Subject: Small inspection ROV for quay walls, intakes and fish pens

Hello,

We supply inspection gear to harbours, waterworks and fish farms. Their crews now send a diver to look at every cracked wall or torn net. We need a compact, tethered, battery-powered underwater camera vehicle that one person can carry and lower by hand. We expect to build 60 a year.

It works down to 100 m (IP68), in fresh and salt water. Ready to dive it should weigh no more than 7 kg and fit a case 450 x 320 x 280 mm inside. It must move ahead, sideways, up and down, and turn on the spot. It must also hold its place in a stream of 0.5 m/s from ahead or abeam, with 30 m of tether lying across the stream. The camera looks 45° up and down, with light wherever it looks. Left alone, the vehicle floats level and only just rises. Some customers will hang a small tool on it, 0.2 kg in water.

Our reels carry 100 m of two-core tether, 4.6 mm across. When it snags, crews pull, so the vehicle must take 500 N straight back.

Our chargers take 14.8 V lithium packs with XT60 plugs. One pack should last an hour at an inspection's 60 W and allow bursts of 300 W. Crews change it on a wet quay without tools, and spray must not reach the electronics. Before each dive they want to see that the inside is dry. A damaged thruster or lamp must be changed without cutting or splicing a cable.

We run a general workshop that machines, cuts sheet, bends, welds, glues and assembles. Local suppliers cast, mould, print, coat, cut rubber and make circuit boards.

Please send us a proposal.

Kind regards

# The design

## What stream, depth and tether ask

I size the drag on the full case envelope, with a drag coefficient of 1.

- **From ahead:** ½ x 1000 x 0.5² x 0.32 x 0.28 = 11 N.
- **From abeam:** ½ x 1000 x 0.5² x 0.45 x 0.28 = 16 N.
- **Tether:** 30 m across the stream drags ½ x 1000 x 0.5² x 1.2 x 30 x 0.0046 = 21 N, and the vehicle carries half of that.
- **Thrust needed:** about 22 N ahead and 26 N sideways.
- **Depth:** 100 m is 1 MPa on every housing.
- **Snag:** 500 N aft, kept out of the housings and plugs.

## Layout

| Choice | Taken | Alternative | Why it loses |
|---|---|---|---|
| Level thrust | four thrusters at 45° | two aft, one across | one thruster across gives 14 N; 26 N is needed |
| Housings | electronics hull above, battery pod below | one long hull | each pack change would open the electronics to spray |
| Frame | bolted plastic plates | welded aluminium | HDPE just floats; each cm³ of aluminium needs 1.7 g of extra lift |
| Motors | flooded, brushless | dry, with shaft seals | six rotating seals would have to hold 10 bar |

Two side plates, 10 thick, carry two 8 mm decks. The float lies on top, with pod and ballast at the bottom, so the vehicle rights itself without a pitch drive. Two more thrusters under the top rails give heave and roll.

## Thrust from a 60 mm propeller

I estimate 15 N in a nozzle at 4,000 rpm, and take off 1 N for the guard rings. Ahead or sideways this gives 4 x 14 x cos 45° = 40 N.

- **Torque:** 15 N x 0.050 m pitch / 2π = 0.12 N m. A 400 rpm/V motor gives 0.024 N m per amp, so it draws 5 A. The controllers stop at 8.5 A, or 0.20 N m.
- **Speed:** 400 x 14.8 = 5,900 rpm unloaded, against 4,000 needed.
- **Bearings:** a 4 mm shaft runs in two flanged plastic bushes. Thrust bears hardest at the shaft's collar, at 15 N / 37 mm² = 0.41 MPa.
- **Air gap:** it is 0.4. The stator's seat and both bush seats are therefore turned in one chucking, which keeps the rotor within 0.12 of centre.
- **Bracket:** 15 N x 37 mm / 320 mm³ = 1.7 MPa at the foot.
- **Guard:** open blades would cut the hands that lower the vehicle, so all six propellers run in nozzles. A nozzle alone leaves a gap of 15 mm round the hub, wide enough for a finger; a thin ring across each mouth narrows it to 8 mm. In a jet of 2.6 m/s the after ring drags ½ x 1000 x 2.6² x 181 mm² = 0.6 N and the fore one less, about 1 N together.

The tilt servo is rated at 0.06 N m. Camera and cradle, taken as 25 g at 25 mm, need 0.006 N m.

## Keeping 10 bar out

Clear acrylic tubes let the crew look for water.

- **Hull tube, 100 outside and 86 bore:** hoop stress is 2 x 50² / (50² − 43²) = 7.7 MPa, and 8.9 MPa where the bore opens to 88 for the seals. With no help from its ends it buckles at E/(4(1−ν²)) x (t/r)³ = 869 x (7/46.5)³ = 3.0 MPa.
- **Pod tube, 70 outside and 58 bore:** even if it were 69 outside all along, it would buckle at 869 x (5.5/31.75)³ = 4.5 MPa.
- **Dome, 38 radius and 4 thick:** 1 x 38 / 8 = 4.8 MPa.
- **Rear cap, 8 thick inside its spigot:** 1.24 x 38² / 8² = 28 MPa, or about 84 MPa beside a port. Yield is near 275 MPa.

Each plug has two O-rings of 3 mm cord in a 2.45 gland, an 18% squeeze. A relief valve opens the pod at 0.7 bar, which puts 200 N on a cap.

The clamps close face to face on rubber liners, so the torque of their screws never reaches the acrylic.

## The snagged tether

A braided grip holds the whole jacket and hangs on an M5 pin in a fork. The fork's heel hooks over the front edge of a crossbar, bearing at 500 / (40 x 4) = 3.1 MPa. The bar bends at 500 x 250 / 4 / 2,592 = 12 MPa. Two screws at each end stop it turning. A slack loop keeps the pull off the plug.

## Materials and processes at 60 a year

No piece repays a mould, so each process needs only a program or a simple jig.

| Pieces | Material | Process | What it asks of the shape |
|---|---|---|---|
| Side plates, decks, thruster brackets | HDPE | routed, drilled | flat outlines, 2 mm housings that locate the joints |
| Hull and pod clamps | rigid PVC | routed, drilled | one 12 mm thickness; liners glue to it |
| Tether bar | acetal | routed, drilled | plain bar, tapped ends |
| Float | rigid foam | routed, painted | screw seats reached from above |
| Tubes, dome | acrylic | turned; dome also milled and polished | seal seats bored true in cast tube |
| Flanges, caps, jacking ring, penetrators, bearing tubes, lamps | aluminium 6061-T6 | turned, milled, anodised | round forms, thread reliefs |
| Motor bases, nozzles, propellers, tray, small holders | PA12 | nylon powder printing | inserts for repeated screws; tube sockets reamed |
| Liners | EPDM | laser-cut | flat slotted strips |
| Ballast | stainless steel 316 | laser-cut | flat plates, 82 g each |
| Pack pad, cushions | foam | laser-cut | a gap for the battery lead's cores |
| Power board | FR4 | made on a board line | 70 x 104, to hang under the tray |

I buy the motors, controllers, pack, computer, autopilot, modem, camera, servo, depth sensor, magnetic switch, LEDs and their glass.

## Every lead through one cap

All leads enter the hull's rear cap, so the tube draws off forward with nothing unplugged. Nine leads are potted in M10 penetrators. The thrusters' bullet plugs pass the port and its nut; the plugs of lamps and switch go on inside, once the cores are through. A thruster or lamp is changed together with its lead. A flat keys each stem in a D-shaped port, so the nut is tightened from inside.

The battery lead's cable runs between two fixed caps and is tied under the thruster deck. In use only its cores in the pod bend, at each pack change.

## Assembly and service

1. Build the thrusters and lamps, pot the leads, glue in the liners and glue the jacking ring on the pod's tube.
2. Clamp the empty pod on the lower deck. Put the saddles and level thrusters on the upper deck.
3. Join both decks between the side plates.
4. Set the rear flange in its clamp with the tray on it. Add the vertical thrusters and lamps, then plug in and close the rear cap.
5. Slide the tube on from the bow and close the front yoke.
6. Add tether bar, pack, float and ballast, then trim.

To change the pack, the crew first opens the relief valve's hand vent, so that trapped gas can't throw the cap, then undoes two thumb screws, pulls off the pod's rear cap, unplugs the pack and draws it out by its handle. If the cap sticks, the same two screws go into the threaded holes in its head and jack it off by 3.5 mm, which frees the outer O-ring. They push on a metal ring glued to the tube, as they would chip its narrow acrylic rim. Once the cap is back on, the vent must be shut, or the pod floods. To reach the electronics, float and front yoke come off first. That is slow, but rare.

## Check against the brief

| Target | Verdict |
|---|---|
| Case 450 x 320 x 280 | met: 386 x 276 x 240 over screw heads |
| 7 kg | met by calculation: trimmed to its 6.28 litres the vehicle weighs 6.2 kg, or 6.4 kg with the two extra plates for salt water; one person can carry that, and lower it on the tether with 6.4 x 9.81 = 63 N |
| 100 m, IP68 | to be tested: tubes, dome and cap have margin; seals, potting and lamp glass need a pressure test, and the float needs a foam grade that neither crushes nor soaks at 10 bar |
| Fresh and salt water | to be tested: anodising and jointing paste guard the aluminium against its stainless screws, but the flooded motors need a long soak in salt water |
| Hold in 0.5 m/s | to be tested with the guard rings on: 40 N estimated, 26 N needed, but two of the four always run astern and give less; abeam, the tether's 10 N also turns the vehicle, which raises the rear pair's share from 9.2 to about 13 N each, so if the one astern can't give that, the fork must come forward or the thrusters grow |
| Move every way, turn | met: four level and two vertical thrusters |
| Camera ±45° | met: the lens clears the dome by 2.4 mm at full tilt |
| Light where it looks | missed at the picture's edge: the middle is lit, as the flood passes the bezel to 66°, but the float cuts it at about 60° upward, so the edge darkens at full tilt; one lamp must be tilted up and one down, and the float cut back above them, at angles worked out from the lens's field |
| Level, just rising | to be worked out again: the model has 0.6 N of lift in fresh water, but that is only 64 g, which the cut-back float can use up, so the ballast must then be trimmed to suit; one more plate on each stack for salt |
| Tool, 0.2 kg in water | met if the tool hangs near y 112: two plates come off ahead and one aft, 3 x 72 g = 0.22 kg |
| 500 N on the tether | to be tested: stresses in fork and bar are low |
| One hour at 60 W | met with a sound pack: 14.8 x 5 = 74 Wh, 1.2 h; below 60 / 74 = 81% of its capacity it falls short, so that must be measured on aged packs in cold water |
| 300 W bursts | met until the loaded pack falls to 12.5 V: the current limit is 24 A, and 24 x 12.5 = 300 W, where 20 A would give 296 W at 14.8 V and less as the pack empties; the fuse and the pack's cut-out are 30 A, so that a burst doesn't trip them; below 12.5 V it is missed, and limit, fuse and cut-out must be raised to suit the pack's lowest loaded voltage |
| Pack change without tools | to be tested: the thumb screws jack off a cap that sticks, but whether fingers alone can turn them then needs a trial |
| No spray on the electronics | met: the hull stays shut while the pack is changed, and the pack's own board, which would lie open to spray, is potted; a cap covers the pack's socket until it is plugged in |
| XT60 pack, 4.6 mm tether | met: the pack has an XT60 socket and the grip takes 4 to 6 mm; each reel's tether must have the plug moulded on |
| See that it is dry | met: both tubes are clear |
| No cable cut | met: thruster leads unplug; on a lamp's lead the plug's housing comes off its contacts first |

**Weak spots still open**

- The tether pulls 96 above the thrust line and 201 behind the centre of mass. I estimate that the bow rises about 15° at 10 N and 22° at 40 N, still to be tested. The fork must be set lower, nearer the thrust line.
- Holding 26 N takes about 4 x 74 x (26/40)^1.5 = 155 W, so a pack lasts under half an hour in the full stream. We must ask the buyer whether that is enough.
- With all 100 m of tether across that stream, the vehicle would drift, so the manual must limit the length paid out.
- The supply feeds four thrusters at full thrust, not six; whether any dive needs all six is a question for the buyer too.

The model below doesn't yet have the tilted lamps, the float cut back above them or the lower fork. All three must be done before release.

design.py (build123d, millimetres) builds the pieces and their assembly, and ends with product, the parts list, where each made piece names the folder of its shop programs. Its other words: bodies: what moves as one, the first standing still; joins: how the copies of a body hold; joints: a tree, each at 0 in the pose drawn; holds_by: the pair that keeps a setting, or hand, or load; order: each copy with the way it comes from, and how far; show: about six seconds of the product at work; slack: loose by nature, but captive; yearly: how many are made in a year; spec: the ratings, loads, sizes and flows of such a product; drives: what moves each axis; tools: tool points with their payload; balances: it walks, flies, swims or balances; harnesses: wires and cables with their ends, holds and runs, cut to length. Part 1 of 3:

FILE: design.py
"""Compact inspection ROV with six thrusters, rated to 100 m. x runs to port, y aft from the bow, z up from the feet."""
import math

from build123d import *


# ---------------------------------------------------------------- frame
LENGTH, WIDTH, RAIL_Z = 370, 270, 215
SIDE_T, DECK_T, CLAMP_T = 10, 8, 12
INNER = WIDTH / 2 - SIDE_T
HOUSING, HOUSING_PLAY, RELIEF_R = 2, 0.5, 2.2  # depth, play for the sheet's tolerance, and corner relief of the routed joints
PLAY = 0.2  # of turned spigots
SPAN = INNER + HOUSING
SIDES = (1, -1)  # port, starboard
CLEAR = {2: 2.4, 2.2: 2.5, 2.5: 2.9, 3: 3.4, 3.5: 3.9, 4: 4.5, 5: 5.3}
PITCH = {2: 0.4, 2.5: 0.45, 3: 0.5, 4: 0.7}
PILOT = {2.2: 1.7, 3.5: 2.7}
PILOT_DEPTH = 15

# Outlines are corners with their radii: (y, z, r) on the side plates, (x, y, r) on the port half of decks and float.
SIDE_OUTLINE = [(0, 0, 26), (62, 0, 30), (84, 10, 40), (196, 10, 30), (214, 0, 20), (256, 0, 30), (LENGTH, 152, 90), (LENGTH, RAIL_Z, 8), (0, RAIL_Z, 5)]
SIDE_WINDOWS = [
    [(49, 29, 6), (260, 29, 14), (308, 112, 40), (282, 166, 48), (92, 166, 90), (49, 146, 16)],
    [(9, 44, 5), (39, 44, 8), (39, 78, 5), (9, 78, 5)],
    [(9, 93, 5), (39, 93, 5), (33, 134, 8), (9, 134, 5)],
    [(9, 144, 5), (33, 144, 5), (42, 158, 10), (40, 175, 6), (9, 175, 5)],
    [(51, 160, 3), (99, 178, 3), (74, 201, 8), (54, 201, 6)],
    [(92, 201, 3), (118, 177, 8), (208, 177, 8), (238, 201, 3)],
    [(222, 177, 3), (270, 175, 50), (310, 155, 10), (350, 155, 6), (352, 200, 6), (252, 200, 8)],
    [(308, 144, 4), (319, 110, 3), (344, 144, 4)],
]
FOOT_HOLE_D, FOOT_HOLE_YZ = 5, (27, 19)  # in each front foot
LOWER_Z, DECK_Z = 17, 81  # undersides
LOWER_TOP, DECK_TOP = LOWER_Z + DECK_T, DECK_Z + DECK_T
LOWER_ENDS = [(32, 68), (199, 234)]
LOWER_OUTLINE = [(0, 46, 150), (100, 32, 100), (SPAN, 32, 0), (SPAN, 68, 0), (24, 76, 22), (24, 116, 14), (56, 130, 8), (56, 199, 20),
                 (SPAN, 199, 0), (SPAN, 234, 0), (56, 228, 14), (56, 252, 8)]
POD_SLOT = (42, 81)  # half width of the slot for the battery pod, and its forward end
DECK_OUTLINE = [(0, 54, 24), (54, -8, 40), (102, -8, 60), (122, 3, 8), (SPAN, 3, 0), (SPAN, 43, 0), (100, 43, 30), (68, 68, 36),
                (68, 130, 20), (58, 152, 40), (58, 196, 40), (68, 218, 20),  # scallop under the vertical jet
                (68, 280, 30), (SPAN, 290, 0), (SPAN, 322, 0), (112, 322, 20), (66, 336, 30), (POD_SLOT[0], 324, 10), (*POD_SLOT, 10)]  # stern edge
DECK_TIES, TIE_PITCH = [(55, 29, 45), (47, 66, 0)], 9  # x, y and heading of the front thrusters' leads where they are tied down
POWER_TIES = [(66, 84), (54, 174), (63, 268)]  # the battery lead is tied under the thruster deck's port rail
LOWER_BOLTS, DECK_BOLTS = (41, 59, 208, 225), (14, 32, 299, 313)
BARREL_D, BARREL_X, BOLT_DEPTH = 8, 113, 24
BAR, BAR_W, BAR_Y, BAR_PITCH = 12, 36, 346, 24  # tether bar: two screws at each end keep it from turning
ARM_Z = RAIL_Z - BAR / 2  # the row of screws in the top rails
# 6.28 litres displaced against 6.22 kg: the ballast trims it level with under 1 N of lift in fresh water, the centre of buoyancy 24 above that of mass.
BALLAST, BALLAST_STACKS = (100, 52, 2), [(74, 3), (196, 1)]  # y and plates of each stack; sea water takes one more on each
BALLAST_HOLE, PAYLOAD_Y = (44, -12), 112  # the screws stand outboard of the pod, so they clamp a stack however low
INSERT_D, INSERT_L = {3: 4, 4: 5}, 6  # heat-set inserts by thread

# ---------------------------------------------------------------- float
FLOAT_OUTLINE = [(0, 38, 30), (44, 0, 50), (98, -6, 150), (WIDTH / 2, -1, 11), (WIDTH / 2, 140, 12), (55, 150, 36), (55, 218, 36), (WIDTH / 2, 226, 12),
                 (WIDTH / 2, LENGTH, 18), (56, LENGTH, 26), (38, 305, 26)]
FLOAT_CROWN = [(0, 25), (26, 23.5), (56, 20.5), (96, 19), (122, 17), (142, 13.5)]  # thickness across the middle
FLOAT_SHEER_R, FLOAT_SHEER_Y, FLOAT_EDGE_R, ARCH_R, SWITCH_WELL = 2800, 200, 7, 60, 30
FLOAT_WELL, FLOAT_SEATS = 10, (16, 6)  # screw wells, and the foam left under the washers on yokes and lamp clamps

# ---------------------------------------------------------------- pressure housings
HULL_Y, HULL_Z = 44, 163
TUBE_D, TUBE_BORE, TUBE_L = 100, 88, 194  # bore and length
BORE_STOCK, SEAT_L, TUBE_EDGE = 2, 25, 1  # the cast bore is this much under the seats that are bored for the seals
LIP, REAR_LIP, PLUG_L, PLUG_PLAY, LEAD_IN, EDGE = 8, 14, 23, 0.2, (0.7, 1.5), 0.5
PRY_D, PRY_DEPTH = 10, 1.6  # notches in the rear flange's shoulder, to start the tube
FLANGE_BORE, FLANGE_MOUTH = 68, 76
CORD, GLAND, GROOVE_W, GROOVES = 3, 2.45, 4, (10, 16)  # radial seals, from the shoulder
RETAINER, RETAINER_THREAD, RETAINER_DRILL = 5, 5.6, 7.2
STEP_D, STEP_L, STEP_RAMP = 1.6, 7.5, 2.2  # each tube's mouth is wider, so that the O-rings pass the retaining holes uncut
FACE_GROOVE = (81, 2.7, 1.5)  # mean diameter, width, depth for an O-ring 79 x 2
CAP_PCD, CAP_SCREWS, TRAY_PCD, TRAY_THREAD, TRAY_DRILL = 93, 6, 75.6, 6.5, 9
CAP_T, CAP_SPIGOT, CAP_THREAD, CAP_DRILL = 6, 2, 7.5, 10
DOME_R, DOME_T, DOME_FLANGE, RING_T, RING_BORE = 38, 4, 86, 7, 77
STERN_Y = HULL_Y + LIP + TUBE_L + REAR_LIP
PORT_M, SEAL_RECESS, SEAL_DEPTH = 10, 4, 1.15  # M10 x 1 ports with O-rings of 1.5 cord
PORT_R, PORT_INNER_R, PORT_NUT = 28.5, 10, (13, 4)  # an 18 mm box spanner, with the cores led through it, passes between the nuts
STEM_FLAT, FLAT_PLAY = 1, 0.15  # a flat on each stem keys it in a D-shaped port, so that its nut is tightened with no tool on the head
PORTS = {"vent": (PORT_R, 0), "battery": (27, 180), "tether": (PORT_INNER_R, 0), "switch": (PORT_INNER_R, 120), "sensor": (PORT_INNER_R, -120),
         **{f"{name} {side}": (PORT_R, s * 35 * k) for k, name in enumerate(("lamp", "vertical", "rear", "front"), 1)
            for s, side in zip(SIDES, ("port", "starboard"))}}  # radius, angle from the top toward port
CABLE_D, POWER_CABLE_D, POWER_M, POWER_NUT = 4.6, 9.1, 14, (17, 4)
PEN_THREAD, PEN_HEAD, PEN_COLLAR, PEN_CUP = 13, 16, 4, 14
JACKET_END, CORES_D, POWER_CORES_D = 8, 3.8, 8.2  # height in the cup at which a jacket ends, and the room of its cores
PORT_RIM, PORT_EDGE, PEN_FLATS, CUP_LESS, RUN_OUT = 6, 0.8, 3, 2, 1.6  # head, flats and cup against the thread's diameter
PORT_RELIEF = (0.5, 2.8)  # tapped ports are opened by this much, this deep, for the run-out; keyed ones are round so far
VENT_THREAD, VENT_HEAD, VENT_SLOT = 9, 9, (2, 2.5)
POD_Y, POD_Z, POD_D, POD_BORE, POD_L = 83, 64, 70, 60, 210
POD_HEAD, POD_GRIP, POD_SOCKET, POD_SOCKET_DEPTH, POD_CONE = 6, 78, 49, 14, 1.5
NOSE_D, NOSE_T, NOSE_PORT = 76, 9, (0, -17)  # head of the pod's fixed front cap, and its port, low, in line with the way under the pack
POD_SEAT_D, POD_SEAT_W = 69, 14  # turned on the tube for the clamps, under the cast size's low limit
POD_WELL = (42, 19)  # diameter and depth of the room for the bight of the pack's plug
JACK_RING, JACK_SEAT, JACK_R = (69, 63, 1.5), (70.5, 62), 33  # metal ring on the tube's mouth, its seat in the rear cap, and the holes from which the thumb screws push on it
VALVE_D, VALVE_H, VALVE_BORE, VALVE_VENT = 16, 16, 5, 3
POD_END = POD_Y + NOSE_T + POD_L + POD_HEAD
PACK, PAD_T, PAD_D, PAD_SQUEEZE = (37.5, 143.5, 9.4), 20, 44, 4  # side, length, corner; foam pad
PACK_Y = POD_Y + NOSE_T + PLUG_L - POD_SOCKET_DEPTH + PAD_T - PAD_SQUEEZE + PACK[1]  # its after end
CORE_WAY, CORE_WAY_R = 12, 23.5  # gap in pad, cushions and handle for the battery lead's two cores, which lie on the tube's floor
PACK_SOCKET, PACK_CONTACTS, PACK_SOCKET_UP = (15.7, 8.4, 8.2), (4, 7.2), 10  # XT60 standard: mouth, and the contacts' diameter and pitch
HANDLE_D, HANDLE_T, HANDLE_POST, CUSHION_D, CUSHION_T, CUSHION_Z = 56, 3, 8, 59.5, 6, (-20, -122)
# The clamp halves close face to face, which squeezes the 40 Shore liners so far and no more, however tight the screws are.
LINER, LINER_FREE, LINER_ARC, CLAMP_WALL = 2.2, 3, 170, 7
POD_LINER, POD_LINER_FREE = 2.5, 3  # 0.15 of squeeze is left with thin sheet, a small seat and a wide clamp
LINER_SLOTS, LINER_PITCH, LINER_WEB = 5, 33, 3  # a row of slots, so many degrees apart, gives the rubber room to bulge
LINER_SLOT_W, POD_LINER_SLOT_W = 6, 4  # the hull's key passes through the middle slot
KEY, KEY_SEAT, KEY_HOLE, SADDLE_ARCH = (5, 16), 4.97, (5.2, 5), 37.5  # a dowel in the rear saddle keys the hull against sliding and rolling
POD_KEY_Y, POD_KEY_SEAT, POD_KEY_HOLE = POD_Y + NOSE_T / 2, 4.9, (5.2, 8)  # and one in the lower deck, above the ballast, keys the pod's front cap
SADDLE_Y, SADDLE_HALF, SADDLE_BOLT_X, SADDLE_FOOT_X = (116, STERN_Y - CLAMP_T / 2), 66, 58.5, 54  # the rear clamp grips the flange, not the tube
SADDLE_NOTCH = (53, 112, 20)  # floor, height and width of the cable notch
YOKE_FLOAT_X, YOKE_NOTCH, YOKE_WELL = 37, (47, 13, 2), (8, 14)  # notch: x, width, depth; screw well
SEAT_D, SEAT_SUNK, SEAT_PITCH = 4.5, 1.4, 7  # open holes in the notches' floors, into which the cables snap
SEAT_MOUTH = 4.3  # a second bore, centred on the floor, blunts each seat's lips and leads the cable in
SADDLE_SEATS = [(s * (SADDLE_NOTCH[0] - SEAT_SUNK), SADDLE_NOTCH[1] - HULL_Z + k * SEAT_PITCH / 2) for k in (-1, 1) for s in SIDES]
YOKE_SEATS = [(s * YOKE_NOTCH[0], RAIL_Z - HULL_Z - YOKE_NOTCH[2] - SEAT_SUNK) for s in SIDES]
SADDLE_MOUTHS, YOKE_MOUTHS = [(x + math.copysign(SEAT_SUNK, x), y) for x, y in SADDLE_SEATS], [(x, y + SEAT_SUNK) for x, y in YOKE_SEATS]
M4_THREAD, M4_DRILL, FLOAT_THREAD = 14, 17, 9.5  # tapped holes in plastic
CRADLE_Y, CRADLE_HALF, CRADLE_BOLT_X, STRAP_EAR, STRAP_R = (142, 232), 50, 43, 13, 42.5
POD_SEATS = [y - POD_Y - NOSE_T for y in CRADLE_Y]  # along the tube

# ---------------------------------------------------------------- thrusters, along z from the bracket's face
LEVEL_X, LEVEL_Y, LEVEL_ANGLE, VERTICAL_Y = 67, (9, 311), 45, 174
BRACKET_W, AXIS_H, BRACKET_EYE, BRACKET_FOOT_X = 30, 37, 8, 8
HUB_D, HUB_H, HUB_PILOT, HUB_BOLT_X = 31, 12, (15, 1.5), 10.5
BUSH_SEAT, BUSH_BORE, BUSH_L, BUSH_FLANGE, BUSH_Z = 5.5, 4.1, 6, (9.5, 0.75), (8, 31)
SHAFT_D, SHAFT_L, SHAFT_Z, COLLAR, COLLAR_Z = 4, 40, 1.2, (8, 5), 2
SHAFT_FLAT, CLIP = (0.4, 3.5), (3.2, 7, 0.6)  # depth and length of the flat under the collar's screw; DIN 6799 groove, outside, thickness
STATOR_D, STATOR_BORE, STATOR_Z, STACK_Z, LEAD_Z, LEAD_R = 22, 9, (14, 30), (16, 28), 6, 11.5
STATOR_SEAT = STATOR_BORE - 0.06  # with the play of the bushes and of the magnet ring's seat, the rotor runs 0.12 off centre at most
POST_FLANGE, POST_FOOT, POST_SOCKET, POST_RECESS = 14, (11.9, 6), 12, 10  # the bearing tube's flange, knurled foot, socket in the base, and recess for a bush
ROTOR_D, ROTOR_BORE, AIR_GAP, ROTOR_Z = 28, 26, 0.4, (15, 35)
DISC_Z, DISC_BOSS, PROP_BOLT_X = (32, 37), (8, 2), 8.5
DISC_SPIGOT, DISC_BORE, DISC_EDGE = ROTOR_BORE - 0.08, SHAFT_D - 0.03, 0.3  # bond line to the ring, press fit on the shaft
PROP_D, PROP_PITCH, BLADES, BLADE_Z = 60, 50, 3, 31
BLADE = [(13, 19, 2.8), (19, 24, 2.5), (25, 26, 2.1), (30.5, 19, 1.6)]  # radius, chord, thickness
NOZZLE_D, NOZZLE_BORE, NOZZLE_Z, NOZZLE_EXIT = 72, 62, (14, 46), 66
ARMS, ARM_R, ARM_PAD, ARM_T, ARM_SCREW_R = 4, 33, (6, 8), 3, 35
TAIL_Z = (42.5, 58)
GUARD, GUARD_Z = (49.2, 46.8), ((12.2, 15), (42.8, 45.6))  # a thin ring across each mouth of a nozzle leaves gaps of 8, too narrow for a finger

# ---------------------------------------------------------------- lamps, along z from the front; switch; tether
LAMP_X, LAMP_Y, LAMP_Z, LAMP_D, LAMP_L = 105, 3, 193, 30, 55
LAMP_M, BEZEL_L, BEZEL_LIP, APERTURE, WINDOW = 27, 17.5, 2, 22, (25, 3)  # M27 x 1
LAMP_FACE, LAMP_SHOULDER, LAMP_BARREL, LAMP_TAIL = BEZEL_LIP + WINDOW[1], 18, 49, 14
LAMP_NECK, BEZEL_RELIEF, RELIEF_W = LAMP_M - 1.6, LAMP_FACE - 0.5, 3  # thread reliefs
LAMP_BORE, LED_Z, LAMP_ROOM, LAMP_SEAL = 17, (5.8, 13.5), (13, 38), (24, 20)  # the seal's groove outside and inside
WINDOW_DOME = (11, 8)  # radii about the LED, so that the water does not narrow its flood: 66 degrees each way pass the bezel
LAMP_CLAMP_Y, LAMP_CLAMP_W, LAMP_SCREW_Y, LAMP_FLOAT_X, LAMP_PINCH = 40, 24, 7.5, 116, (5, -21)
SWITCH_XY, SWITCH_D, SWITCH_H, HOLDER_T, HOLDER_X, HOLDER_PLAY = (60, 136), 28, 20, 3, (74, 86), 0.25  # holder
KNOB_H, KNOB_SPIGOT, KNOB_TURN = 9, (8, 4), 90
ANCHOR, ANCHOR_Y, ANCHOR_BOLT_X = (44, 28, 15), 338, 12
FORK_W, FORK_GAP, FORK_Y = 22, 8, 371  # fork and pin for the eye of the cable grip
GRIP_PIN, GRIP_WIRE, GRIP_PLAY, GRIP_EYE, GRIP_MESH = 5, 1.6, 2, 45, 70
TETHER_SOCKET = (16, 12, 12, 8)  # diameter, height, M12 x 1 locking thread and its depth
TETHER_PLUG, SLEEVE_D = (28, 18, 10), 14  # neck and fluted grip of the locking sleeve, and boot: the grip stands aft of the other leads' bends

# ---------------------------------------------------------------- electronics, z from the hull's axis
TRAY_Y, TRAY_T, TRAY_D, TRAY_HALF, TRAY_DECK_END = (77, STERN_Y - REAR_LIP - PLUG_L), 3, 84, 23, 208
TRAY_RAIL, TRAY_CROSS_Y, BOSS_D, MODULE_Z, BOARD_Z, PCB_T = (39, 4, 12), 192, 5.5, 5.5, -6.5, 1.6
BOARD, BOARD_Y, BOARD_HOLES = (70, 104), 134, [(x, y) for x in (-20, 20) for y in (87, 146)]
BOARD_CORNER, BOARD_HOLE, SOCKET_X = 2, 2.7, 29
OUTPUTS = [*[f"PWM{k}" for k in range(1, 7)], "DIM", "TILT", "LEAK", "GND"]
BOARD_SOCKETS = {  # JST sockets that look up beside the tray: x, y, series, nets from pin 1
    "J2": (SOCKET_X, 140, "PH", ["ON", "GND"]), "J3": (SOCKET_X, 112, "PH", ["+5V_PILOT", "GND", "AMPS", "VOLTS"]), "J4": (-SOCKET_X, 128, "PH", OUTPUTS),
    "J5": (SOCKET_X, 90, "XH", ["+5V_COMPUTER", "GND"]), "J6": (SOCKET_X, 127, "PH", ["+5V_MODEM", "GND"]), "J7": (-SOCKET_X, 98, "PH", ["+5V_SERVO", "GND", "TILT"]),
    "J8": (SOCKET_X, 150, "PH", ["LAMP1", "GND", "DIM"]), "J9": (-SOCKET_X, 150, "PH", ["LAMP2", "GND", "DIM"])}
ESC_X, ESC_Y, ESC, BULLET_PITCH = (13.5, -13.5, 22, -22, 30.5, -30.5), 170, (7, 32, 16), 4.5
ESC_PINS = [(-12, 1.8), (-5, 1.8), (2, 1)]  # plus, minus and signal: y and hole
MODULES = {  # middle, size, hole pitch, and JST sockets (x, y, series, pins, turn)
    "Computer": (110, (40, 54), (34, 48), {"camera": (-15, -6, "GH", 4, 90), "fan": (-15, 8, "GH", 2, 90), "power": (15, -2, "XH", 2, 90),
                                           "serial": (-6, 22, "GH", 3, 0), "ethernet": (6, 22, "GH", 4, 0)}),
    "Autopilot": (158, (36, 36), (30.5, 30.5), {"serial": (-6, -11, "GH", 3, 0), "compass": (6, -11, "GH", 4, 0), "power": (13, 0, "GH", 4, 90),
                                                "outputs": (-13, 0, "GH", 10, 90), "i2c": (-6, 13, "GH", 4, 0)}),
    "Tether modem": (193, (40, 28), (34, 22), {"ethernet": (6, -9, "GH", 4, 0), "power": (16, 0, "GH", 2, 90), "line": (0, 9, "GH", 2, 0)})}
JST = {"GH": (1.25, 1.5, 4.4, 3.1, 4.3), "XH": (2.5, 2.6, 5.9, 5.1, 7)}  # JST standards, 1 A and 3 A: pitch; the mouth's ends, width and depth; height
SOCKET_WALL, FIN_H = 0.5, 14
FAN, FAN_BORE, FAN_HUB, FAN_PITCH, FAN_HOLE, FAN_Z = (25, 10), 22.6, 14, 20, 2.8, 20.5  # 25 mm fan standard
FAN_BOSS = 6.5  # the fan's screws pass through its lower holes into bosses of this length on the bulkhead
MAST_X, COMPASS, COMPASS_YZ = (21, 24), (2.5, 12, 12), (46, 12)  # the compass is 110 ahead of the fuse and the speed controllers
TILT_Y, TILT, SERVO_PLATE = 48, 45, 7.5
SERVO_CASE, SERVO_AXIS, SERVO_DOWN, SERVO_EARS, SERVO_HOLES = (22.8, 12.2, 22.7), 6.1, 15.9, (32.3, 2.5), (-19.2, 8.6)  # micro servo standard
SERVO_COLLAR, SPLINE_D, SPLINE_TOP, HORN, HORN_TOP = (11.6, 10.8), 4.8, 13.8, (13, 4, 1.5), 15
CHEEK_X, PIVOT_D, PIVOT_SEAT, PIVOT_L, CRADLE_ARMS = (-19.5, -16.5), 3, 3.3, 8, ((-24, -19.8), (HORN_TOP, 18))
CAMERA, CAMERA_HOLES, CAMERA_AHEAD, LENS, CAMERA_SOCKET = 32, 28, 17, (14, 16), (-7.5, 3)
PROBE, PROBE_Z = (14, 3, 8), -37

UP, DOWN, AFT, AHEAD, PORT, STARBOARD = (0, 0, 1), (0, 0, -1), (0, 1, 0), (0, -1, 0), (1, 0, 0), (-1, 0, 0)
STANDING = (Align.CENTER, Align.CENTER, Align.MIN)
CUT = Mode.SUBTRACT


# ================================================================ features
def at(point, axis=UP, across=None):
    """A place whose z runs along axis."""
    return Location(Plane(point, x_dir=across or (AFT if abs(axis[0]) > 0.9 else PORT), z_dir=axis))


def rounded(corners):
    """A face through corners (u, v, radius)."""
    with BuildSketch() as sketch:
        with BuildLine():
            Polyline(*[c[:2] for c in corners], close=True)
        make_face()
        for u, v, r in corners:
            if r:
                fillet(sketch.vertices().sort_by_distance((u, v, 0))[0], r)
    return sketch.sketch


def both_sides(half):
    return half + [(-x, y, r) for x, y, r in reversed(half) if x]


def rod(d, z0, z1, mode=Mode.ADD, places=(Location(),)):
    """A boss, or with CUT a bore, from z0 to z1 at each place."""
    add([Solid.make_cylinder(d / 2, abs(z1 - z0)).moved(p * Pos(0, 0, min(z0, z1))) for p in places], mode=mode)


def block(xs, ys, zs, mode=Mode.ADD, places=(Location(),)):
    """A pad, or with CUT a pocket, between two values on each axis."""
    box = Solid.make_box(*(abs(b - a) for a, b in (xs, ys, zs)))
    add([box.moved(p * Pos(min(xs), min(ys), min(zs))) for p in places], mode=mode)


def tapped(m, thread, drill, places):
    rod(m, -thread, 0, CUT, places)
    rod(m - PITCH[m], -drill, 0, CUT, places)


def about(size, middle=0):
    return middle - size / 2, middle + size / 2


def rims(part, *circles):
    """The round edges (diameter, z) about the axis."""
    return [e for e in part.edges().filter_by(GeomType.CIRCLE) for d, z in circles
            if abs(e.radius - d / 2) < 0.001 and (e.arc_center - Vector(0, 0, z)).length < 0.001]


def bolt_circle(d, count, start=0, z=0):
    return [Rot(0, 0, start + 360 / count * k) * Pos(d / 2, 0, z) for k in range(count)]


def radial(r, z, count=2, start=0):
    return [Rot(0, 0, start + 360 / count * k) * at((r, 0, z), PORT) for k in range(count)]


def tapped_port(m, depth, place):
    """A fine thread under a relief and the recess of an O-ring."""
    rod(m, -depth, 0, CUT, [place])
    rod(m + PORT_RELIEF[0], -PORT_RELIEF[1], 0, CUT, [place])
    rod(m + SEAL_RECESS, -SEAL_DEPTH, 0, CUT, [place])


def stem_flat(m, top=-RUN_OUT):
    """Keys a bulkhead fitting; the stem stays round inside its O-ring."""
    block((m / 2 - STEM_FLAT, m), about(m), (-PEN_THREAD, top), CUT)


def spanner_flats(m, top):
    block(((m + PEN_FLATS) / 2, m), about(2 * m), (PEN_COLLAR, top), CUT, bolt_circle(0, 2))


def housing(length, width):
    """A routed seat for the end of a plate, with reliefs for its corners."""
    with BuildSketch() as seat:
        Rectangle(length + HOUSING_PLAY, width + HOUSING_PLAY)
        with GridLocations(length + HOUSING_PLAY - RELIEF_R, width + HOUSING_PLAY - RELIEF_R, 2, 2):
            Circle(RELIEF_R)
    return seat.sketch


# ================================================================ places
FLIP = Rot(180, 0, 0)
BOW = at((0, HULL_Y, HULL_Z), AHEAD)
STERN = at((0, STERN_Y, HULL_Z), AFT, (-1, 0, 0))
POD_BOW, POD_STERN = at((0, POD_Y, POD_Z), AHEAD), at((0, POD_END, POD_Z), AFT)
POD_PORT = POD_BOW * Pos(*NOSE_PORT)
ON_CAP = {name: Rot(0, 0, angle) * Pos(0, r, CAP_T) for name, (r, angle) in PORTS.items()}
KEYED_PORTS = {PORT_M: [p for name, p in ON_CAP.items() if name not in ("vent", "battery")], POWER_M: [ON_CAP["battery"]]}
THRUSTER_NAMES = [f"{place} {side}" for place in ("front", "rear", "vertical") for side in ("port", "starboard")]
POTTED = [*THRUSTER_NAMES, "lamp port", "lamp starboard", "switch"]
RIGHT_HANDED, LEFT_HANDED = (0, 3, 4), (1, 2, 5)


def level_mount(side, y, way):
    sine, cosine = math.sin(math.radians(LEVEL_ANGLE)), math.cos(math.radians(LEVEL_ANGLE))
    return at((side * LEVEL_X, y, DECK_TOP + AXIS_H), (side * sine, way * cosine, 0), (-way * cosine, side * sine, 0))


MOUNTS = [*[level_mount(s, y, way) for y, way in zip(LEVEL_Y, (1, -1)) for s in SIDES],
          *[at((s * (INNER - AXIS_H), VERTICAL_Y, ARM_Z - DECK_T / 2), DOWN, (0, -s, 0)) for s in SIDES]]
MOTORS = [m * Rot(0, 0, 180 * name.startswith("rear")) for m, name in zip(MOUNTS, THRUSTER_NAMES)]  # the rear leads leave upward
BRACKET_FEET = [at((s * BRACKET_FOOT_X, -AXIS_H - HOUSING, -DECK_T / 2), AHEAD) for s in SIDES]
ARM_SCREWS = radial(ARM_SCREW_R, NOZZLE_Z[0] + ARM_PAD[1] / 2 + 0.5, ARMS, 45)
LAMPS = [at((s * LAMP_X, LAMP_Y, LAMP_Z), AFT) for s in SIDES]
LAMP_CLAMPS = [at((s * LAMP_X, LAMP_CLAMP_Y, LAMP_Z), UP, (s, 0, 0)) for s in SIDES]
DECK_JOINTS = [(s, y, z + DECK_T / 2) for s in SIDES for z, ys in ((LOWER_Z, LOWER_BOLTS), (DECK_Z, DECK_BOLTS)) for y in ys]
FLOAT_SCREWS = [*[(s * YOKE_FLOAT_X, y, FLOAT_SEATS[0]) for y in SADDLE_Y for s in SIDES], *[(s * LAMP_FLOAT_X, LAMP_CLAMP_Y, FLOAT_SEATS[1]) for s in SIDES]]
RAIL_SCREWS = (*SADDLE_Y, *about(BAR_PITCH, BAR_Y))
ANCHOR_SEAT, FORK = Pos(0, ANCHOR_Y, RAIL_Z), Pos(0, FORK_Y, RAIL_Z + ANCHOR[2] / 2)
BALLAST_PLATES = [Pos(0, y, LOWER_Z - (k + 1) * BALLAST[2]) for y, count in BALLAST_STACKS for k in range(count)]
BALLAST_SCREWS = [(s * BALLAST_HOLE[0], y + BALLAST_HOLE[1], LOWER_Z - count * BALLAST[2]) for y, count in BALLAST_STACKS for s in SIDES]
TIES = {s: [Location((s * x, y), s * heading) for x, y, heading in DECK_TIES] for s in SIDES}
KEY_WAY = radial(TUBE_D / 2, SADDLE_Y[1] - STERN_Y, 1, 270)
POD_KEY_WAY = radial(NOSE_D / 2, POD_Y - POD_KEY_Y, 1, 270)
PACK_END = at((0, PACK_Y, POD_Z), AFT, STARBOARD)
FAN_SEAT = at((0, TRAY_Y[0] + TRAY_T + FAN[1], FAN_Z), AHEAD, DOWN)
FAN_SCREWS = [FAN_SEAT * Pos(FAN_PITCH / 2, u) * FLIP for u in about(FAN_PITCH)]
TRAY = Pos(0, 0, HULL_Z)
PIVOT = Pos(0, TILT_Y, HULL_Z)
SERVO = at((0, 0, 0), PORT, AHEAD)
CAMERA_SEAT = at((0, -CAMERA_AHEAD, 0), AHEAD)
CAMERA_SCREWS = [Pos(x, y) for x in about(CAMERA_HOLES) for y in about(CAMERA_HOLES)]
MODULE_HOLES = [(x, y) for middle, _, pitch, _ in MODULES.values() for x in about(pitch[0]) for y in about(pitch[1], middle)]


# ================================================================ frame
def make_starboard_plate():
    """Lies on its outer face: x runs aft, y up."""
    with BuildPart() as plate:
        with BuildSketch():
            add(rounded(SIDE_OUTLINE))
            for window in SIDE_WINDOWS:
                add(rounded(window), mode=CUT)
            with Locations(*[(y, z) for s, y, z in DECK_JOINTS if s > 0], *[(y, ARM_Z) for y in RAIL_SCREWS]):
                Circle(CLEAR[4] / 2, mode=CUT)
            with Locations(*[(y + s * step, ARM_Z) for y, step in ((VERTICAL_Y, BRACKET_FOOT_X), (LAMP_CLAMP_Y, LAMP_SCREW_Y)) for s in SIDES]):
                Circle(CLEAR[3.5] / 2, mode=CUT)
            with Locations(FOOT_HOLE_YZ):
                Circle(FOOT_HOLE_D / 2, mode=CUT)
        extrude(amount=SIDE_T)
        with BuildSketch(Plane.XY.offset(SIDE_T)):  # housings for the decks and the vertical thruster's bracket
            for y0, y1 in LOWER_ENDS:
                with Locations(((y0 + y1) / 2, LOWER_Z + DECK_T / 2)):
                    add(housing(y1 - y0, DECK_T))
            with Locations((LENGTH / 2, DECK_Z + DECK_T / 2)):
                Rectangle(LENGTH, DECK_T + HOUSING_PLAY)
            with Locations((VERTICAL_Y, ARM_Z + DECK_T / 2)):
                add(housing(BRACKET_W, 2 * DECK_T))
        extrude(amount=-HOUSING, mode=CUT)
    return plate.part


def make_port_plate():
    with BuildPart() as plate:
        add(make_starboard_plate())
        mirror(about=Plane.XY, mode=Mode.REPLACE)
    return plate.part


def barrel_joints(bolts):
    """Holes for barrel nuts, and for their bolts from the edge."""
    rod(BARREL_D + 0.3, 0, DECK_T, CUT, [Pos(s * BARREL_X, y) for s in SIDES for y in bolts])
    rod(CLEAR[4], -BOLT_DEPTH, 0, CUT, [at((s * SPAN, y, DECK_T / 2), (s, 0, 0)) for s in SIDES for y in bolts])


def make_lower_deck():
    with BuildPart() as deck:
        with BuildSketch():
            add(rounded(both_sides(LOWER_OUTLINE)))
            with Locations(*[(s * CRADLE_BOLT_X, y) for y in CRADLE_Y for s in SIDES]):
                Circle(CLEAR[4] / 2, mode=CUT)
            with Locations(*[p[:2] for p in BALLAST_SCREWS]):
                Circle(INSERT_D[4] / 2, mode=CUT)
            with Locations((0, POD_KEY_Y)):
                Circle(POD_KEY_SEAT / 2, mode=CUT)
            with Locations((0, sum(CRADLE_Y) / 2)):
                RectangleRounded(64, 34, 12, mode=CUT)  # drain
        extrude(amount=DECK_T)
        with BuildSketch(Plane.XY.offset(DECK_T)):
            with Locations(*[(0, y) for y in CRADLE_Y]):
                add(housing(2 * CRADLE_HALF, CLAMP_T))
        extrude(amount=-HOUSING, mode=CUT)
        barrel_joints(LOWER_BOLTS)
    return deck.part


def make_thruster_deck():
    feet = [(m * foot).position for m in MOUNTS[:4] for foot in BRACKET_FEET]
    with BuildPart() as deck:
        with BuildSketch():
            add(rounded(both_sides(DECK_OUTLINE)))
            with Locations(*[(p.X, p.Y) for p in feet], *[(s * SADDLE_FOOT_X, y) for y in SADDLE_Y for s in SIDES]):
                Circle(CLEAR[3.5] / 2, mode=CUT)
            with Locations(*[place * Pos(x, 0) for s in SIDES for place in TIES[s] for x in about(TIE_PITCH)]):
                Circle(CLEAR[3.5] / 2, mode=CUT)
        extrude(amount=DECK_T)
        with BuildSketch(Plane.XY.offset(DECK_T)):
            for a, b in zip(feet[::2], feet[1::2]):
                with Locations(Location(((a.X + b.X) / 2, (a.Y + b.Y) / 2), math.degrees(math.atan2(b.Y - a.Y, b.X - a.X)))):
                    add(housing(BRACKET_W, DECK_T))
            with Locations(*[(0, y) for y in SADDLE_Y]):
                Rectangle(WIDTH, CLAMP_T + HOUSING_PLAY)
        extrude(amount=-HOUSING, mode=CUT)
        barrel_joints(DECK_BOLTS)
    return deck.part


def float_crown():
    """The float's top line across its middle."""
    return Edge.make_spline([Vector(x, FLOAT_SHEER_Y, z) for x, z in [*[(-x, z) for x, z in FLOAT_CROWN[:0:-1]], *FLOAT_CROWN]])


def make_float():
    sheer = Axis((0, FLOAT_SHEER_Y, FLOAT_CROWN[0][1] - FLOAT_SHEER_R), PORT)
    crown, drop = float_crown(), Vector(0, 0, -30)
    section = Face(Wire([crown, *Wire.make_polygon([crown @ 1, crown @ 1 + drop, crown @ 0 + drop, crown @ 0], close=False).edges()]))
    with BuildPart() as foam:
        loft([section.rotate(sheer, angle) for angle in (-5, 0, 5)])
        with BuildSketch():
            add(rounded(both_sides(FLOAT_OUTLINE)))
        extrude(amount=30, mode=Mode.INTERSECT)
        fillet(foam.faces().sort_by(Axis.Z)[-1].edges(), FLOAT_EDGE_R)
        rod(2 * ARCH_R, 0, LENGTH, CUT, [at((0, 0, HULL_Z - RAIL_Z), AFT)])  # arch over the hull
        seats = [Pos(*p) for p in FLOAT_SCREWS]
        rod(CLEAR[4], -30, 0, CUT, seats)
        rod(FLOAT_WELL, 0, 30, CUT, seats)
        rod(SWITCH_WELL, 0, 30, CUT, [Pos(*SWITCH_XY)])
    return foam.part


def make_hull_saddle():
    """Origin on the hull's axis, y up."""
    foot = DECK_TOP - HOUSING - HULL_Z
    floor, level, width = SADDLE_NOTCH
    with BuildPart() as saddle:
        with BuildSketch():
            add(rounded(both_sides([(SADDLE_HALF, foot, 0), (SADDLE_HALF, level - HULL_Z - width / 2, 2), (floor, level - HULL_Z - width / 2, 4),
                                    (floor, level - HULL_Z + width / 2, 4), (SADDLE_HALF, level - HULL_Z + width / 2, 2), (SADDLE_HALF, 0, 2)])))
            Circle(TUBE_D / 2 + LINER, mode=CUT)
            with Locations((0, POD_Z - HULL_Z)):
                Circle(SADDLE_ARCH, mode=CUT)
            with Locations(*SADDLE_SEATS):
                Circle(SEAT_D / 2, mode=CUT)
            with Locations(*SADDLE_MOUTHS):
                Circle(SEAT_MOUTH / 2, mode=CUT)
        extrude(amount=CLAMP_T / 2, both=True)
        tapped(4, M4_THREAD, M4_DRILL, [at((s * SADDLE_BOLT_X, 0, 0), AFT) for s in SIDES])
        rod(KEY_SEAT, foot, 0, CUT, [at((0, 0, 0), AFT)])
        rod(PILOT[3.5], -PILOT_DEPTH, 0, CUT, [at((s * SADDLE_FOOT_X, foot, 0), AHEAD) for s in SIDES])
    return saddle.part


def make_hull_yoke():
    """Upper half of the hull clamp, and cross member between the top rails."""
    top, arch = RAIL_Z - HULL_Z, TUBE_D / 2 + LINER + CLAMP_WALL
    x, width, depth = YOKE_NOTCH
    with BuildPart() as yoke:
        with BuildSketch():
            add(rounded(both_sides([(SADDLE_HALF, 0, 2), (SADDLE_HALF, top - BAR, 16), (INNER, top - BAR, 0), (INNER, top, 0), (x + width / 2, top, 0),
                                    (x + width / 2 - depth, top - depth, 4), (x - width / 2 + depth, top - depth, 4), (x - width / 2, top, 0), (30, top, 6), (11, arch, 30)])))
            Circle(TUBE_D / 2 + LINER, mode=CUT)
            with Locations(*[(u, ARM_Z - HULL_Z) for u in HOLDER_X]):
                Circle(PILOT[3.5] / 2, mode=CUT)
            with Locations(*YOKE_SEATS):
                Circle(SEAT_D / 2, mode=CUT)
            with Locations(*YOKE_MOUTHS):
                Circle(SEAT_MOUTH / 2, mode=CUT)
        extrude(amount=CLAMP_T / 2, both=True)
        bolts = [at((s * SADDLE_BOLT_X, top, 0), AFT) for s in SIDES]
        rod(CLEAR[4], -top, 0, CUT, bolts)
        rod(YOKE_WELL[0], -YOKE_WELL[1], 0, CUT, bolts)
        tapped(4, M4_THREAD, M4_DRILL, [at((s * INNER, ARM_Z - HULL_Z, 0), (s, 0, 0)) for s in SIDES])
        tapped(4, FLOAT_THREAD, FLOAT_THREAD + 2.5, [at((s * YOKE_FLOAT_X, top, 0), AFT) for s in SIDES])
    return yoke.part


def make_battery_cradle():
    foot = LOWER_TOP - HOUSING - POD_Z
    with BuildPart() as cradle:
        with BuildSketch():
            add(rounded(both_sides([(CRADLE_HALF, foot, 0), (CRADLE_HALF, 0, 2)])))
            Circle(POD_SEAT_D / 2 + POD_LINER, mode=CUT)
        extrude(amount=CLAMP_T / 2, both=True)
        rod(CLEAR[4], foot, 0, CUT, [at((s * CRADLE_BOLT_X, 0, 0), AFT) for s in SIDES])
    return cradle.part


def make_battery_strap():
    with BuildPart() as strap:
        with BuildSketch() as outline:
            Circle(STRAP_R)
            Rectangle(2 * STRAP_R, STRAP_R, align=(Align.CENTER, Align.MIN), mode=Mode.INTERSECT)
            add(rounded(both_sides([(CRADLE_HALF, 0, 2), (CRADLE_HALF, STRAP_EAR, 2)])))
            fillet([v for v in outline.vertices() if abs(math.hypot(v.X, v.Y) - STRAP_R) < 0.01 and abs(v.Y - STRAP_EAR) < 0.01], 3.1)
            Circle(POD_SEAT_D / 2 + POD_LINER, mode=CUT)
        extrude(amount=CLAMP_T / 2, both=True)
        rod(4, 0, STRAP_R, CUT, [at((s * CRADLE_BOLT_X, 0, 0), AFT) for s in SIDES])
    return strap.part


def sleeve(d, bore, z0, z1):
    with BuildPart() as ring:
        with BuildSketch(Plane.XY.offset(z0)):
            Circle(d / 2)
            Circle(bore / 2, mode=CUT)
        extrude(amount=z1 - z0)
    return ring.part


def clamp_liner(d, fitted, free, slot):
    """A slotted strip bonded into one half of a clamp, drawn at its free thickness."""
    middle = d / 2 + fitted - free / 2
    sweep = LINER_PITCH - math.degrees((LINER_WEB + slot) / middle)  # between the centres of a slot's ends
    with BuildPart() as liner:
        with BuildSketch(Plane.XZ.rotated((0, 0, 90 - LINER_ARC / 2))):
            with Locations((middle, 0)):
                Rectangle(free, CLAMP_T)
        revolve(axis=Axis.Z, revolution_arc=LINER_ARC)
        for k in range(LINER_SLOTS):
            start, end = about(sweep, 90 + (k - LINER_SLOTS // 2) * LINER_PITCH)
            with BuildSketch(Plane.XZ.rotated((0, 0, start))):
                with Locations((middle, 0)):
                    Rectangle(2 * free, slot)
            revolve(axis=Axis.Z, revolution_arc=sweep, mode=CUT)
            rod(slot, -free, free, CUT, radial(middle, 0, 1, start) + radial(middle, 0, 1, end))
    return liner.part


def make_hull_liner():
    return clamp_liner(TUBE_D, LINER, LINER_FREE, LINER_SLOT_W)


def make_battery_liner():
    return clamp_liner(POD_SEAT_D, POD_LINER, POD_LINER_FREE, POD_LINER_SLOT_W)


def make_tether_bar():
    with BuildPart() as bar:
        Box(2 * INNER, BAR_W, BAR)
        tapped(4, M4_THREAD, M4_DRILL, [at((s * INNER, y, 0), (s, 0, 0)) for s in SIDES for y in about(BAR_PITCH)])
        with GridLocations(2 * ANCHOR_BOLT_X, 0, 2, 1):
            Hole(2)
    return bar.part


def make_tether_anchor():
    """A fork that reaches over the bar's after edge, so that the cable grip swings into line with the pull."""
    width, length, height = ANCHOR
    pin, edge = FORK_Y - ANCHOR_Y, BAR_Y + BAR_W / 2 - ANCHOR_Y
    with BuildPart() as anchor:
        with BuildSketch(Plane.XZ):
            add(rounded(both_sides([(width / 2, 0, 1), (width / 2, height, 6)])))
        extrude(amount=length / 2, both=True)
        with BuildSketch(Plane.YZ):
            Rectangle(pin, height, align=Align.MIN)
            with Locations((pin, height / 2)):
                Circle(height / 2)
                Circle(CLEAR[GRIP_PIN] / 2, mode=CUT)
        extrude(amount=FORK_W / 2, both=True)
        block(about(FORK_GAP), (edge, pin + height), (0, height), CUT)
        block(about(width - 4), (-length / 2, edge - BAR_W), (-4, 0))  # heel that takes the pull into the bar
        rod(CLEAR[4], 0, height, CUT, [Pos(s * ANCHOR_BOLT_X, BAR_Y - ANCHOR_Y) for s in SIDES])
    return anchor.part


def make_cable_grip():
    """A braided sleeve that tightens on the tether's whole jacket; origin on the pin from which its eye hangs."""
    r, mouth = (GRIP_PIN + GRIP_WIRE + GRIP_PLAY) / 2, -GRIP_EYE
    with BuildPart() as grip:
        with BuildLine(Plane.YZ):
            Line((-r, mouth), (-r, -GRIP_PLAY / 2))
            CenterArc((0, -GRIP_PLAY / 2), r, 180, -180)
            Line((r, -GRIP_PLAY / 2), (r, mouth))
        with BuildSketch(Plane.XY.offset(mouth)):
            with Locations((0, -r)):
                Circle(GRIP_WIRE / 2)
        sweep()
        rod(2 * r + GRIP_WIRE + 1, mouth - 4, mouth)
        rod(CABLE_D + GRIP_WIRE, mouth - GRIP_MESH, mouth)
        rod(CABLE_D, mouth - GRIP_MESH, mouth, CUT)
    return grip.part


def make_ballast_plate():
    with BuildPart() as plate:
        with BuildSketch():
            RectangleRounded(*BALLAST[:2], 5)
            with Locations(*[(s * BALLAST_HOLE[0], BALLAST_HOLE[1]) for s in SIDES]):
                Circle(CLEAR[4] / 2, mode=CUT)
        extrude(amount=BALLAST[2])
    return plate.part


# ================================================================ pressure housings
def tube_mouth(bore):
    """Diameters and depths of the chamfer, the step, the seat of the seals, and the ramps between them and the cast bore."""
    wide = bore + STEP_D
    return [(wide + 2 * EDGE, 0), (wide, EDGE), (wide, STEP_L + PLAY), (bore, STEP_L + PLAY + STEP_RAMP), (bore, SEAT_L), (bore - BORE_STOCK, SEAT_L + STEP_RAMP)]


def pressure_tube(d, bore, length):
    with BuildPart() as tube:
        with BuildSketch(Plane.XZ):
            mouth = [(d, TUBE_EDGE), (d - 2 * TUBE_EDGE, 0), *tube_mouth(bore)]
            Polygon(*[(w / 2, length - z) for w, z in mouth], *[(w / 2, z) for w, z in reversed(mouth)], align=None)
        revolve(axis=Axis.Z)
        rod(CLEAR[3], (bore - d) / 2 - 1, 0, CUT, radial(d / 2, RETAINER) + radial(d / 2, length - RETAINER))
    return tube.part


def make_main_tube():
    return pressure_tube(TUBE_D, TUBE_BORE, TUBE_L)


def clamp_seat(z):
    """Diameters and heights of a seat on the battery tube, with a ramp at each end."""
    low, high = about(POD_SEAT_W, z)
    return [(POD_D, low - STEP_RAMP), (POD_SEAT_D, low), (POD_SEAT_D, high), (POD_D, high + STEP_RAMP)]


def make_battery_tube():
    with BuildPart() as tube:
        add(pressure_tube(POD_D, POD_BORE, POD_L))
        with BuildSketch(Plane.XZ):
            for middle in POD_SEATS:
                Polygon(*[(d / 2, z) for d, z in reversed(clamp_seat(middle))], align=None)
        revolve(axis=Axis.Z, mode=CUT)
    return tube.part


def sealing_plug(d, bore, head):
    """A head below z = 0, and under it a plug with a lead-in, two O-ring grooves and two retaining holes."""
    r, end = (bore - PLUG_PLAY) / 2, -head - PLUG_L
    with BuildPart() as plug:
        with BuildSketch(Plane.XZ):
            Polygon((0, end), (r - LEAD_IN[0], end), (r, end + LEAD_IN[1]), (r, -head - STEP_L), (r + STEP_D / 2, EDGE - head - STEP_L), (r + STEP_D / 2, -head),
                    (d / 2, -head), (d / 2, 0), (0, 0), align=None)
            with Locations(*[(bore / 2, -head - z - GROOVE_W / 2) for z in GROOVES]):
                Rectangle(2 * GLAND, GROOVE_W, mode=CUT)
        revolve(axis=Axis.Z)
        chamfer(rims(plug, (d, 0)), EDGE)
        tapped(3, RETAINER_THREAD, RETAINER_DRILL, radial(r + STEP_D / 2, -head - RETAINER))
    return plug.part


def pry_notches(bore):
    return bolt_circle(bore + STEP_D + PRY_D + 1, 2, 45)


def hull_flange(lip):
    """Its bore is the dome's, so that the dome's wall stands on metal."""
    end = -lip - PLUG_L
    mean, width, depth = FACE_GROOVE
    with BuildPart() as flange:
        add(sealing_plug(TUBE_D, TUBE_BORE, lip))
        rod(FLANGE_BORE, end, 0, CUT)
        chamfer(rims(flange, (FLANGE_BORE, 0), (FLANGE_BORE, end)), EDGE)
        add(sleeve(mean + width, mean - width, -depth, 0), mode=CUT)
    return flange.part


def make_dome_flange():
    with BuildPart() as flange:
        add(hull_flange(LIP))
        rod(3, -LIP, 0, CUT, bolt_circle(CAP_PCD, CAP_SCREWS, 30))
    return flange.part


def make_rear_flange():
    """Stays clamped in the frame with the tray on it while the tube is drawn off; its mouth has room for the cap's spigot and nuts."""
    with BuildPart() as flange:
        add(hull_flange(REAR_LIP))
        rod(FLANGE_MOUTH, -REAR_LIP, 0, CUT)
        chamfer(rims(flange, (FLANGE_MOUTH, 0), (FLANGE_BORE, -REAR_LIP)), EDGE)
        tapped(3, CAP_THREAD, CAP_DRILL, bolt_circle(CAP_PCD, CAP_SCREWS))
        tapped(3, TRAY_THREAD, TRAY_DRILL, [p * FLIP for p in bolt_circle(TRAY_PCD, 4, 45, -REAR_LIP - PLUG_L)])
        rod(KEY_HOLE[0], -KEY_HOLE[1], 0, CUT, KEY_WAY)
        rod(PRY_D, -REAR_LIP, PRY_DEPTH - REAR_LIP, CUT, pry_notches(TUBE_BORE))
    return flange.part


def make_dome():
    with BuildPart() as dome:
        with BuildSketch(Plane.XZ):
            with BuildLine():
                Polyline((DOME_R - DOME_T, DOME_T), (DOME_R - DOME_T, 0), (DOME_FLANGE / 2, 0), (DOME_FLANGE / 2, DOME_T), (DOME_R, DOME_T))
                CenterArc((0, DOME_T), DOME_R, 0, 90)
                CenterArc((0, DOME_T), DOME_R - DOME_T, 0, 90)
                Line((0, DOME_R), (0, DOME_R + DOME_T))
            make_face()
        revolve(axis=Axis.Z)
    return dome.part


def make_dome_ring():
    with BuildPart() as ring:
        add(sleeve(TUBE_D, RING_BORE, 0, RING_T))
        rod(DOME_FLANGE + PLAY, 0, DOME_T, CUT)
        chamfer(rims(ring, (TUBE_D, RING_T), (RING_BORE, RING_T), (DOME_FLANGE + PLAY, 0)), EDGE)
        rod(CLEAR[3], 0, RING_T, CUT, bolt_circle(CAP_PCD, CAP_SCREWS, 30))
    return ring.part


def keyed_port(m):
    with BuildSketch() as port:
        Circle((m + PLAY) / 2)
        with Locations((m - STEM_FLAT + FLAT_PLAY, 0)):
            Rectangle(m, m, mode=CUT)
    return port.sketch


def make_rear_cap():
    with BuildPart() as cap:
        Cylinder(TUBE_D / 2, CAP_T, align=STANDING)
        rod(FLANGE_MOUTH - PLAY, -CAP_SPIGOT, 0)
        chamfer(rims(cap, (TUBE_D, CAP_T), (FLANGE_MOUTH - PLAY, -CAP_SPIGOT)), EDGE)
        rod(CLEAR[3], 0, CAP_T, CUT, bolt_circle(CAP_PCD, CAP_SCREWS))
        with BuildSketch(*[Plane(p) for p in KEYED_PORTS[PORT_M]]):
            add(keyed_port(PORT_M))
        with BuildSketch(Plane(ON_CAP["battery"])):
            add(keyed_port(POWER_M))
        extrude(amount=-CAP_T - CAP_SPIGOT, mode=CUT)
        for m, places in KEYED_PORTS.items():
            rod(m + PLAY, -PORT_RELIEF[1], 0, CUT, places)
            rod(m + SEAL_RECESS, -SEAL_DEPTH, 0, CUT, places)
        tapped_port(PORT_M, CAP_T + CAP_SPIGOT, ON_CAP["vent"])
    return cap.part

def battery_cap(d, head, m, port=(0, 0)):
    end = -head - PLUG_L
    with BuildPart() as cap:
        add(sealing_plug(d, POD_BORE, head))
        rod(POD_SOCKET, end, end + POD_SOCKET_DEPTH, CUT)
        chamfer(rims(cap, (POD_SOCKET, end)), POD_CONE)
        tapped_port(m, -end - POD_SOCKET_DEPTH, Pos(*port))
    return cap.part


def make_battery_front_cap():
    """Stays in the frame, keyed to the lower deck, and carries the battery lead."""
    with BuildPart() as cap:
        add(battery_cap(NOSE_D, NOSE_T, POWER_M, NOSE_PORT))
        rod(POD_KEY_HOLE[0], -POD_KEY_HOLE[1], 0, CUT, POD_KEY_WAY)
    return cap.part


def make_battery_rear_cap():
    """Comes right off to change the pack, with only the relief valve in it: its head stands out from the tube as a grip."""
    with BuildPart() as cap:
        add(battery_cap(POD_GRIP, POD_HEAD, PORT_M))
        rod(POD_WELL[0], -POD_HEAD - PLUG_L, POD_WELL[1] - POD_HEAD - PLUG_L, CUT)
        add(sleeve(*JACK_SEAT, -POD_HEAD, JACK_RING[2] - POD_HEAD), mode=CUT)
        rod(3, -POD_HEAD, 0, CUT, bolt_circle(2 * JACK_R, 2, 45))  # tapped for the thumb screws, which jack the cap off
    return cap.part


def make_jacking_ring():
    """Glued on the battery tube's mouth, whose narrow rim the thumb screws would chip."""
    return sleeve(*JACK_RING[:2], 0, JACK_RING[2])


def penetrator(m, cable):
    """A hollow bolt with a cup in which the cable is potted."""
    with BuildPart() as bolt:
        Cylinder((m + PORT_RIM) / 2, PEN_HEAD, align=STANDING)
        rod(m, -PEN_THREAD, 0)
        chamfer(rims(bolt, (m, -PEN_THREAD), (m + PORT_RIM, PEN_HEAD)), PORT_EDGE)
        rod(cable + PLAY, -PEN_THREAD, PEN_HEAD, CUT)
        rod(m - CUP_LESS, PEN_HEAD - PEN_CUP, PEN_HEAD, CUT)
        stem_flat(m)
    return bolt.part


def make_penetrator():
    return penetrator(PORT_M, CABLE_D)


def make_battery_penetrator():
    """Keyed and nutted in the hull's cap; screwed into the pod's by its flats."""
    with BuildPart() as bolt:
        add(penetrator(POWER_M, POWER_CABLE_D))
        spanner_flats(POWER_M, PEN_HEAD)
    return bolt.part


def make_potting(m=PORT_M, cable=CABLE_D, cores=CORES_D):
    """The jacket ends in the resin, which closes round each core, so that a nicked cable pipes no water in."""
    with BuildPart() as resin:
        rod(m - CUP_LESS, PEN_HEAD - PEN_CUP, PEN_HEAD)
        rod(cable, JACKET_END, PEN_HEAD, CUT)
        rod(cores, PEN_HEAD - PEN_CUP, JACKET_END, CUT)  # one way for all the cores
    return resin.part


def make_vent_plug():
    with BuildPart() as plug:
        Cylinder((PORT_M + PORT_RIM) / 2, VENT_HEAD, align=STANDING)
        rod(PORT_M, -VENT_THREAD, 0)
        chamfer(rims(plug, (PORT_M, -VENT_THREAD), (PORT_M + PORT_RIM, VENT_HEAD)), PORT_EDGE)
        block(about(2 * PORT_M), about(VENT_SLOT[0]), (VENT_HEAD - VENT_SLOT[1], VENT_HEAD), CUT)  # screwdriver slot
    return plug.part


def make_pack_pad():
    with BuildPart() as pad:
        with BuildSketch():
            Circle(PAD_D / 2)
            with Locations(NOSE_PORT):
                Circle(CORE_WAY / 2, mode=CUT)
                Rectangle(CORE_WAY, PAD_D, align=(Align.CENTER, Align.MAX), mode=CUT)
        extrude(amount=PAD_T)
    return pad.part


def make_battery_pack():
    """Eight 18650 cells in shrink sleeve; origin on the after end."""
    side, length, corner = PACK
    with BuildPart() as pack:
        with BuildSketch():
            with GridLocations(side - 2 * corner, side - 2 * corner, 2, 2):
                Circle(corner)
            RectangleRounded(side - 5, side - 5, corner)
        extrude(amount=-length)
        with BuildSketch(Plane.XY.offset(-6), Plane.XY.offset(-length)):
            RectangleRounded(side, side, corner)
        extrude(amount=6)
        block(about(PACK_SOCKET[0]), about(PACK_SOCKET[1], PACK_SOCKET_UP), (-PACK_SOCKET[2], 0), CUT)
        rod(PACK_CONTACTS[0], -PACK_SOCKET[2], -EDGE, places=[Pos(x, PACK_SOCKET_UP) for x in about(PACK_CONTACTS[1])])
    return pack.part


def make_pack_cushion():
    """Centres the pack in the tube; gas passes it along the flutes between the cells."""
    side, _, corner = PACK
    with BuildPart() as cushion:
        with BuildSketch():
            Circle(CUSHION_D / 2)
            RectangleRounded(side + PLAY, side + PLAY, corner, mode=CUT)
            Rectangle(CORE_WAY, CUSHION_D, align=(Align.CENTER, Align.MAX), mode=CUT)
        extrude(amount=CUSHION_T)
    return cushion.part


def make_pack_handle():
    """A ring to draw the pack out by; through it the rear cap presses the pack against its pad."""
    side, _, corner = PACK
    r, cap = HANDLE_D / 2, POD_END - POD_HEAD - PLUG_L - PACK_Y
    with BuildPart() as handle:
        with BuildSketch():
            Circle(r)
            RectangleRounded(side - HANDLE_T, side - HANDLE_T, corner, mode=CUT)
        extrude(amount=HANDLE_T, both=True)
        with BuildSketch():
            RectangleRounded(side + EDGE, side + EDGE, corner)
        extrude(amount=-HANDLE_T, mode=CUT)
        block((r - HANDLE_T, r - EDGE), about(HANDLE_POST), (HANDLE_T, cap - HANDLE_T), places=bolt_circle(0, 4, 45))
        add(sleeve(HANDLE_D, HANDLE_D - 2 * HANDLE_T, cap - HANDLE_T, cap))
        block(about(CORE_WAY), (-HANDLE_D, 0), (-HANDLE_T, cap), CUT)
    return handle.part


def bulkhead_fitting(d, height, hollow, depth):
    """A bought unit on an M10 x 1 stem."""
    with BuildPart() as unit:
        Cylinder(d / 2, height, align=STANDING)
        rod(PORT_M, -PEN_THREAD, 0)
        chamfer(rims(unit, (d, height), (PORT_M, -PEN_THREAD)), PORT_EDGE)
        rod(hollow, height - depth, height, CUT)
    return unit.part


def make_depth_sensor():
    with BuildPart() as sensor:
        add(bulkhead_fitting(16, 8, 4, 2))
        stem_flat(PORT_M)
    return sensor.part


def make_relief_valve():
    """Gas from the pod lifts a sprung poppet between the bore and the side vents; the poppet is drawn shut"""
    with BuildPart() as valve:
        add(bulkhead_fitting(VALVE_D, VALVE_H, VALVE_BORE, 3))
        rod(VALVE_BORE, -PEN_THREAD, VALVE_H / 2 - VALVE_VENT, CUT)
        rod(VALVE_VENT, -VALVE_D / 2, 0, CUT, radial(VALVE_D / 2, VALVE_H / 2, 4))
        spanner_flats(PORT_M, VALVE_H)
    return valve.part


def make_tether_socket():
    with BuildPart() as socket:
        add(bulkhead_fitting(*TETHER_SOCKET))
        stem_flat(PORT_M)
    return socket.part


def make_tether_plug():
    """The locking sleeve turns freely on the moulded body; they are drawn as one"""
    d, height, m, depth = TETHER_SOCKET
    neck, grip, boot = TETHER_PLUG
    ends = (height + neck, height + neck + grip)
    with BuildPart() as plug:
        rod(m, height - depth + 1, height)
        rod(SLEEVE_D, height, ends[0])
        rod(d, *ends)
        rod(2, *ends, CUT, bolt_circle(d + 1, 12))
        with Locations((0, 0, ends[1])):
            Cone(6, 3.5, boot, align=STANDING)
    return plug.part


def make_main_switch():
    """A reed contact in resin, worked through the wall by a magnet in the knob."""
    top = SWITCH_H - KNOB_H
    with BuildPart() as switch:
        rod(SWITCH_D, 0, top)
        rod(KNOB_SPIGOT[0], top, top + KNOB_SPIGOT[1])
        rod(PORT_M, -PEN_THREAD, 0)
        chamfer(rims(switch, (SWITCH_D, top), (PORT_M, -PEN_THREAD)), PORT_EDGE)
        stem_flat(PORT_M, 0)
    return switch.part
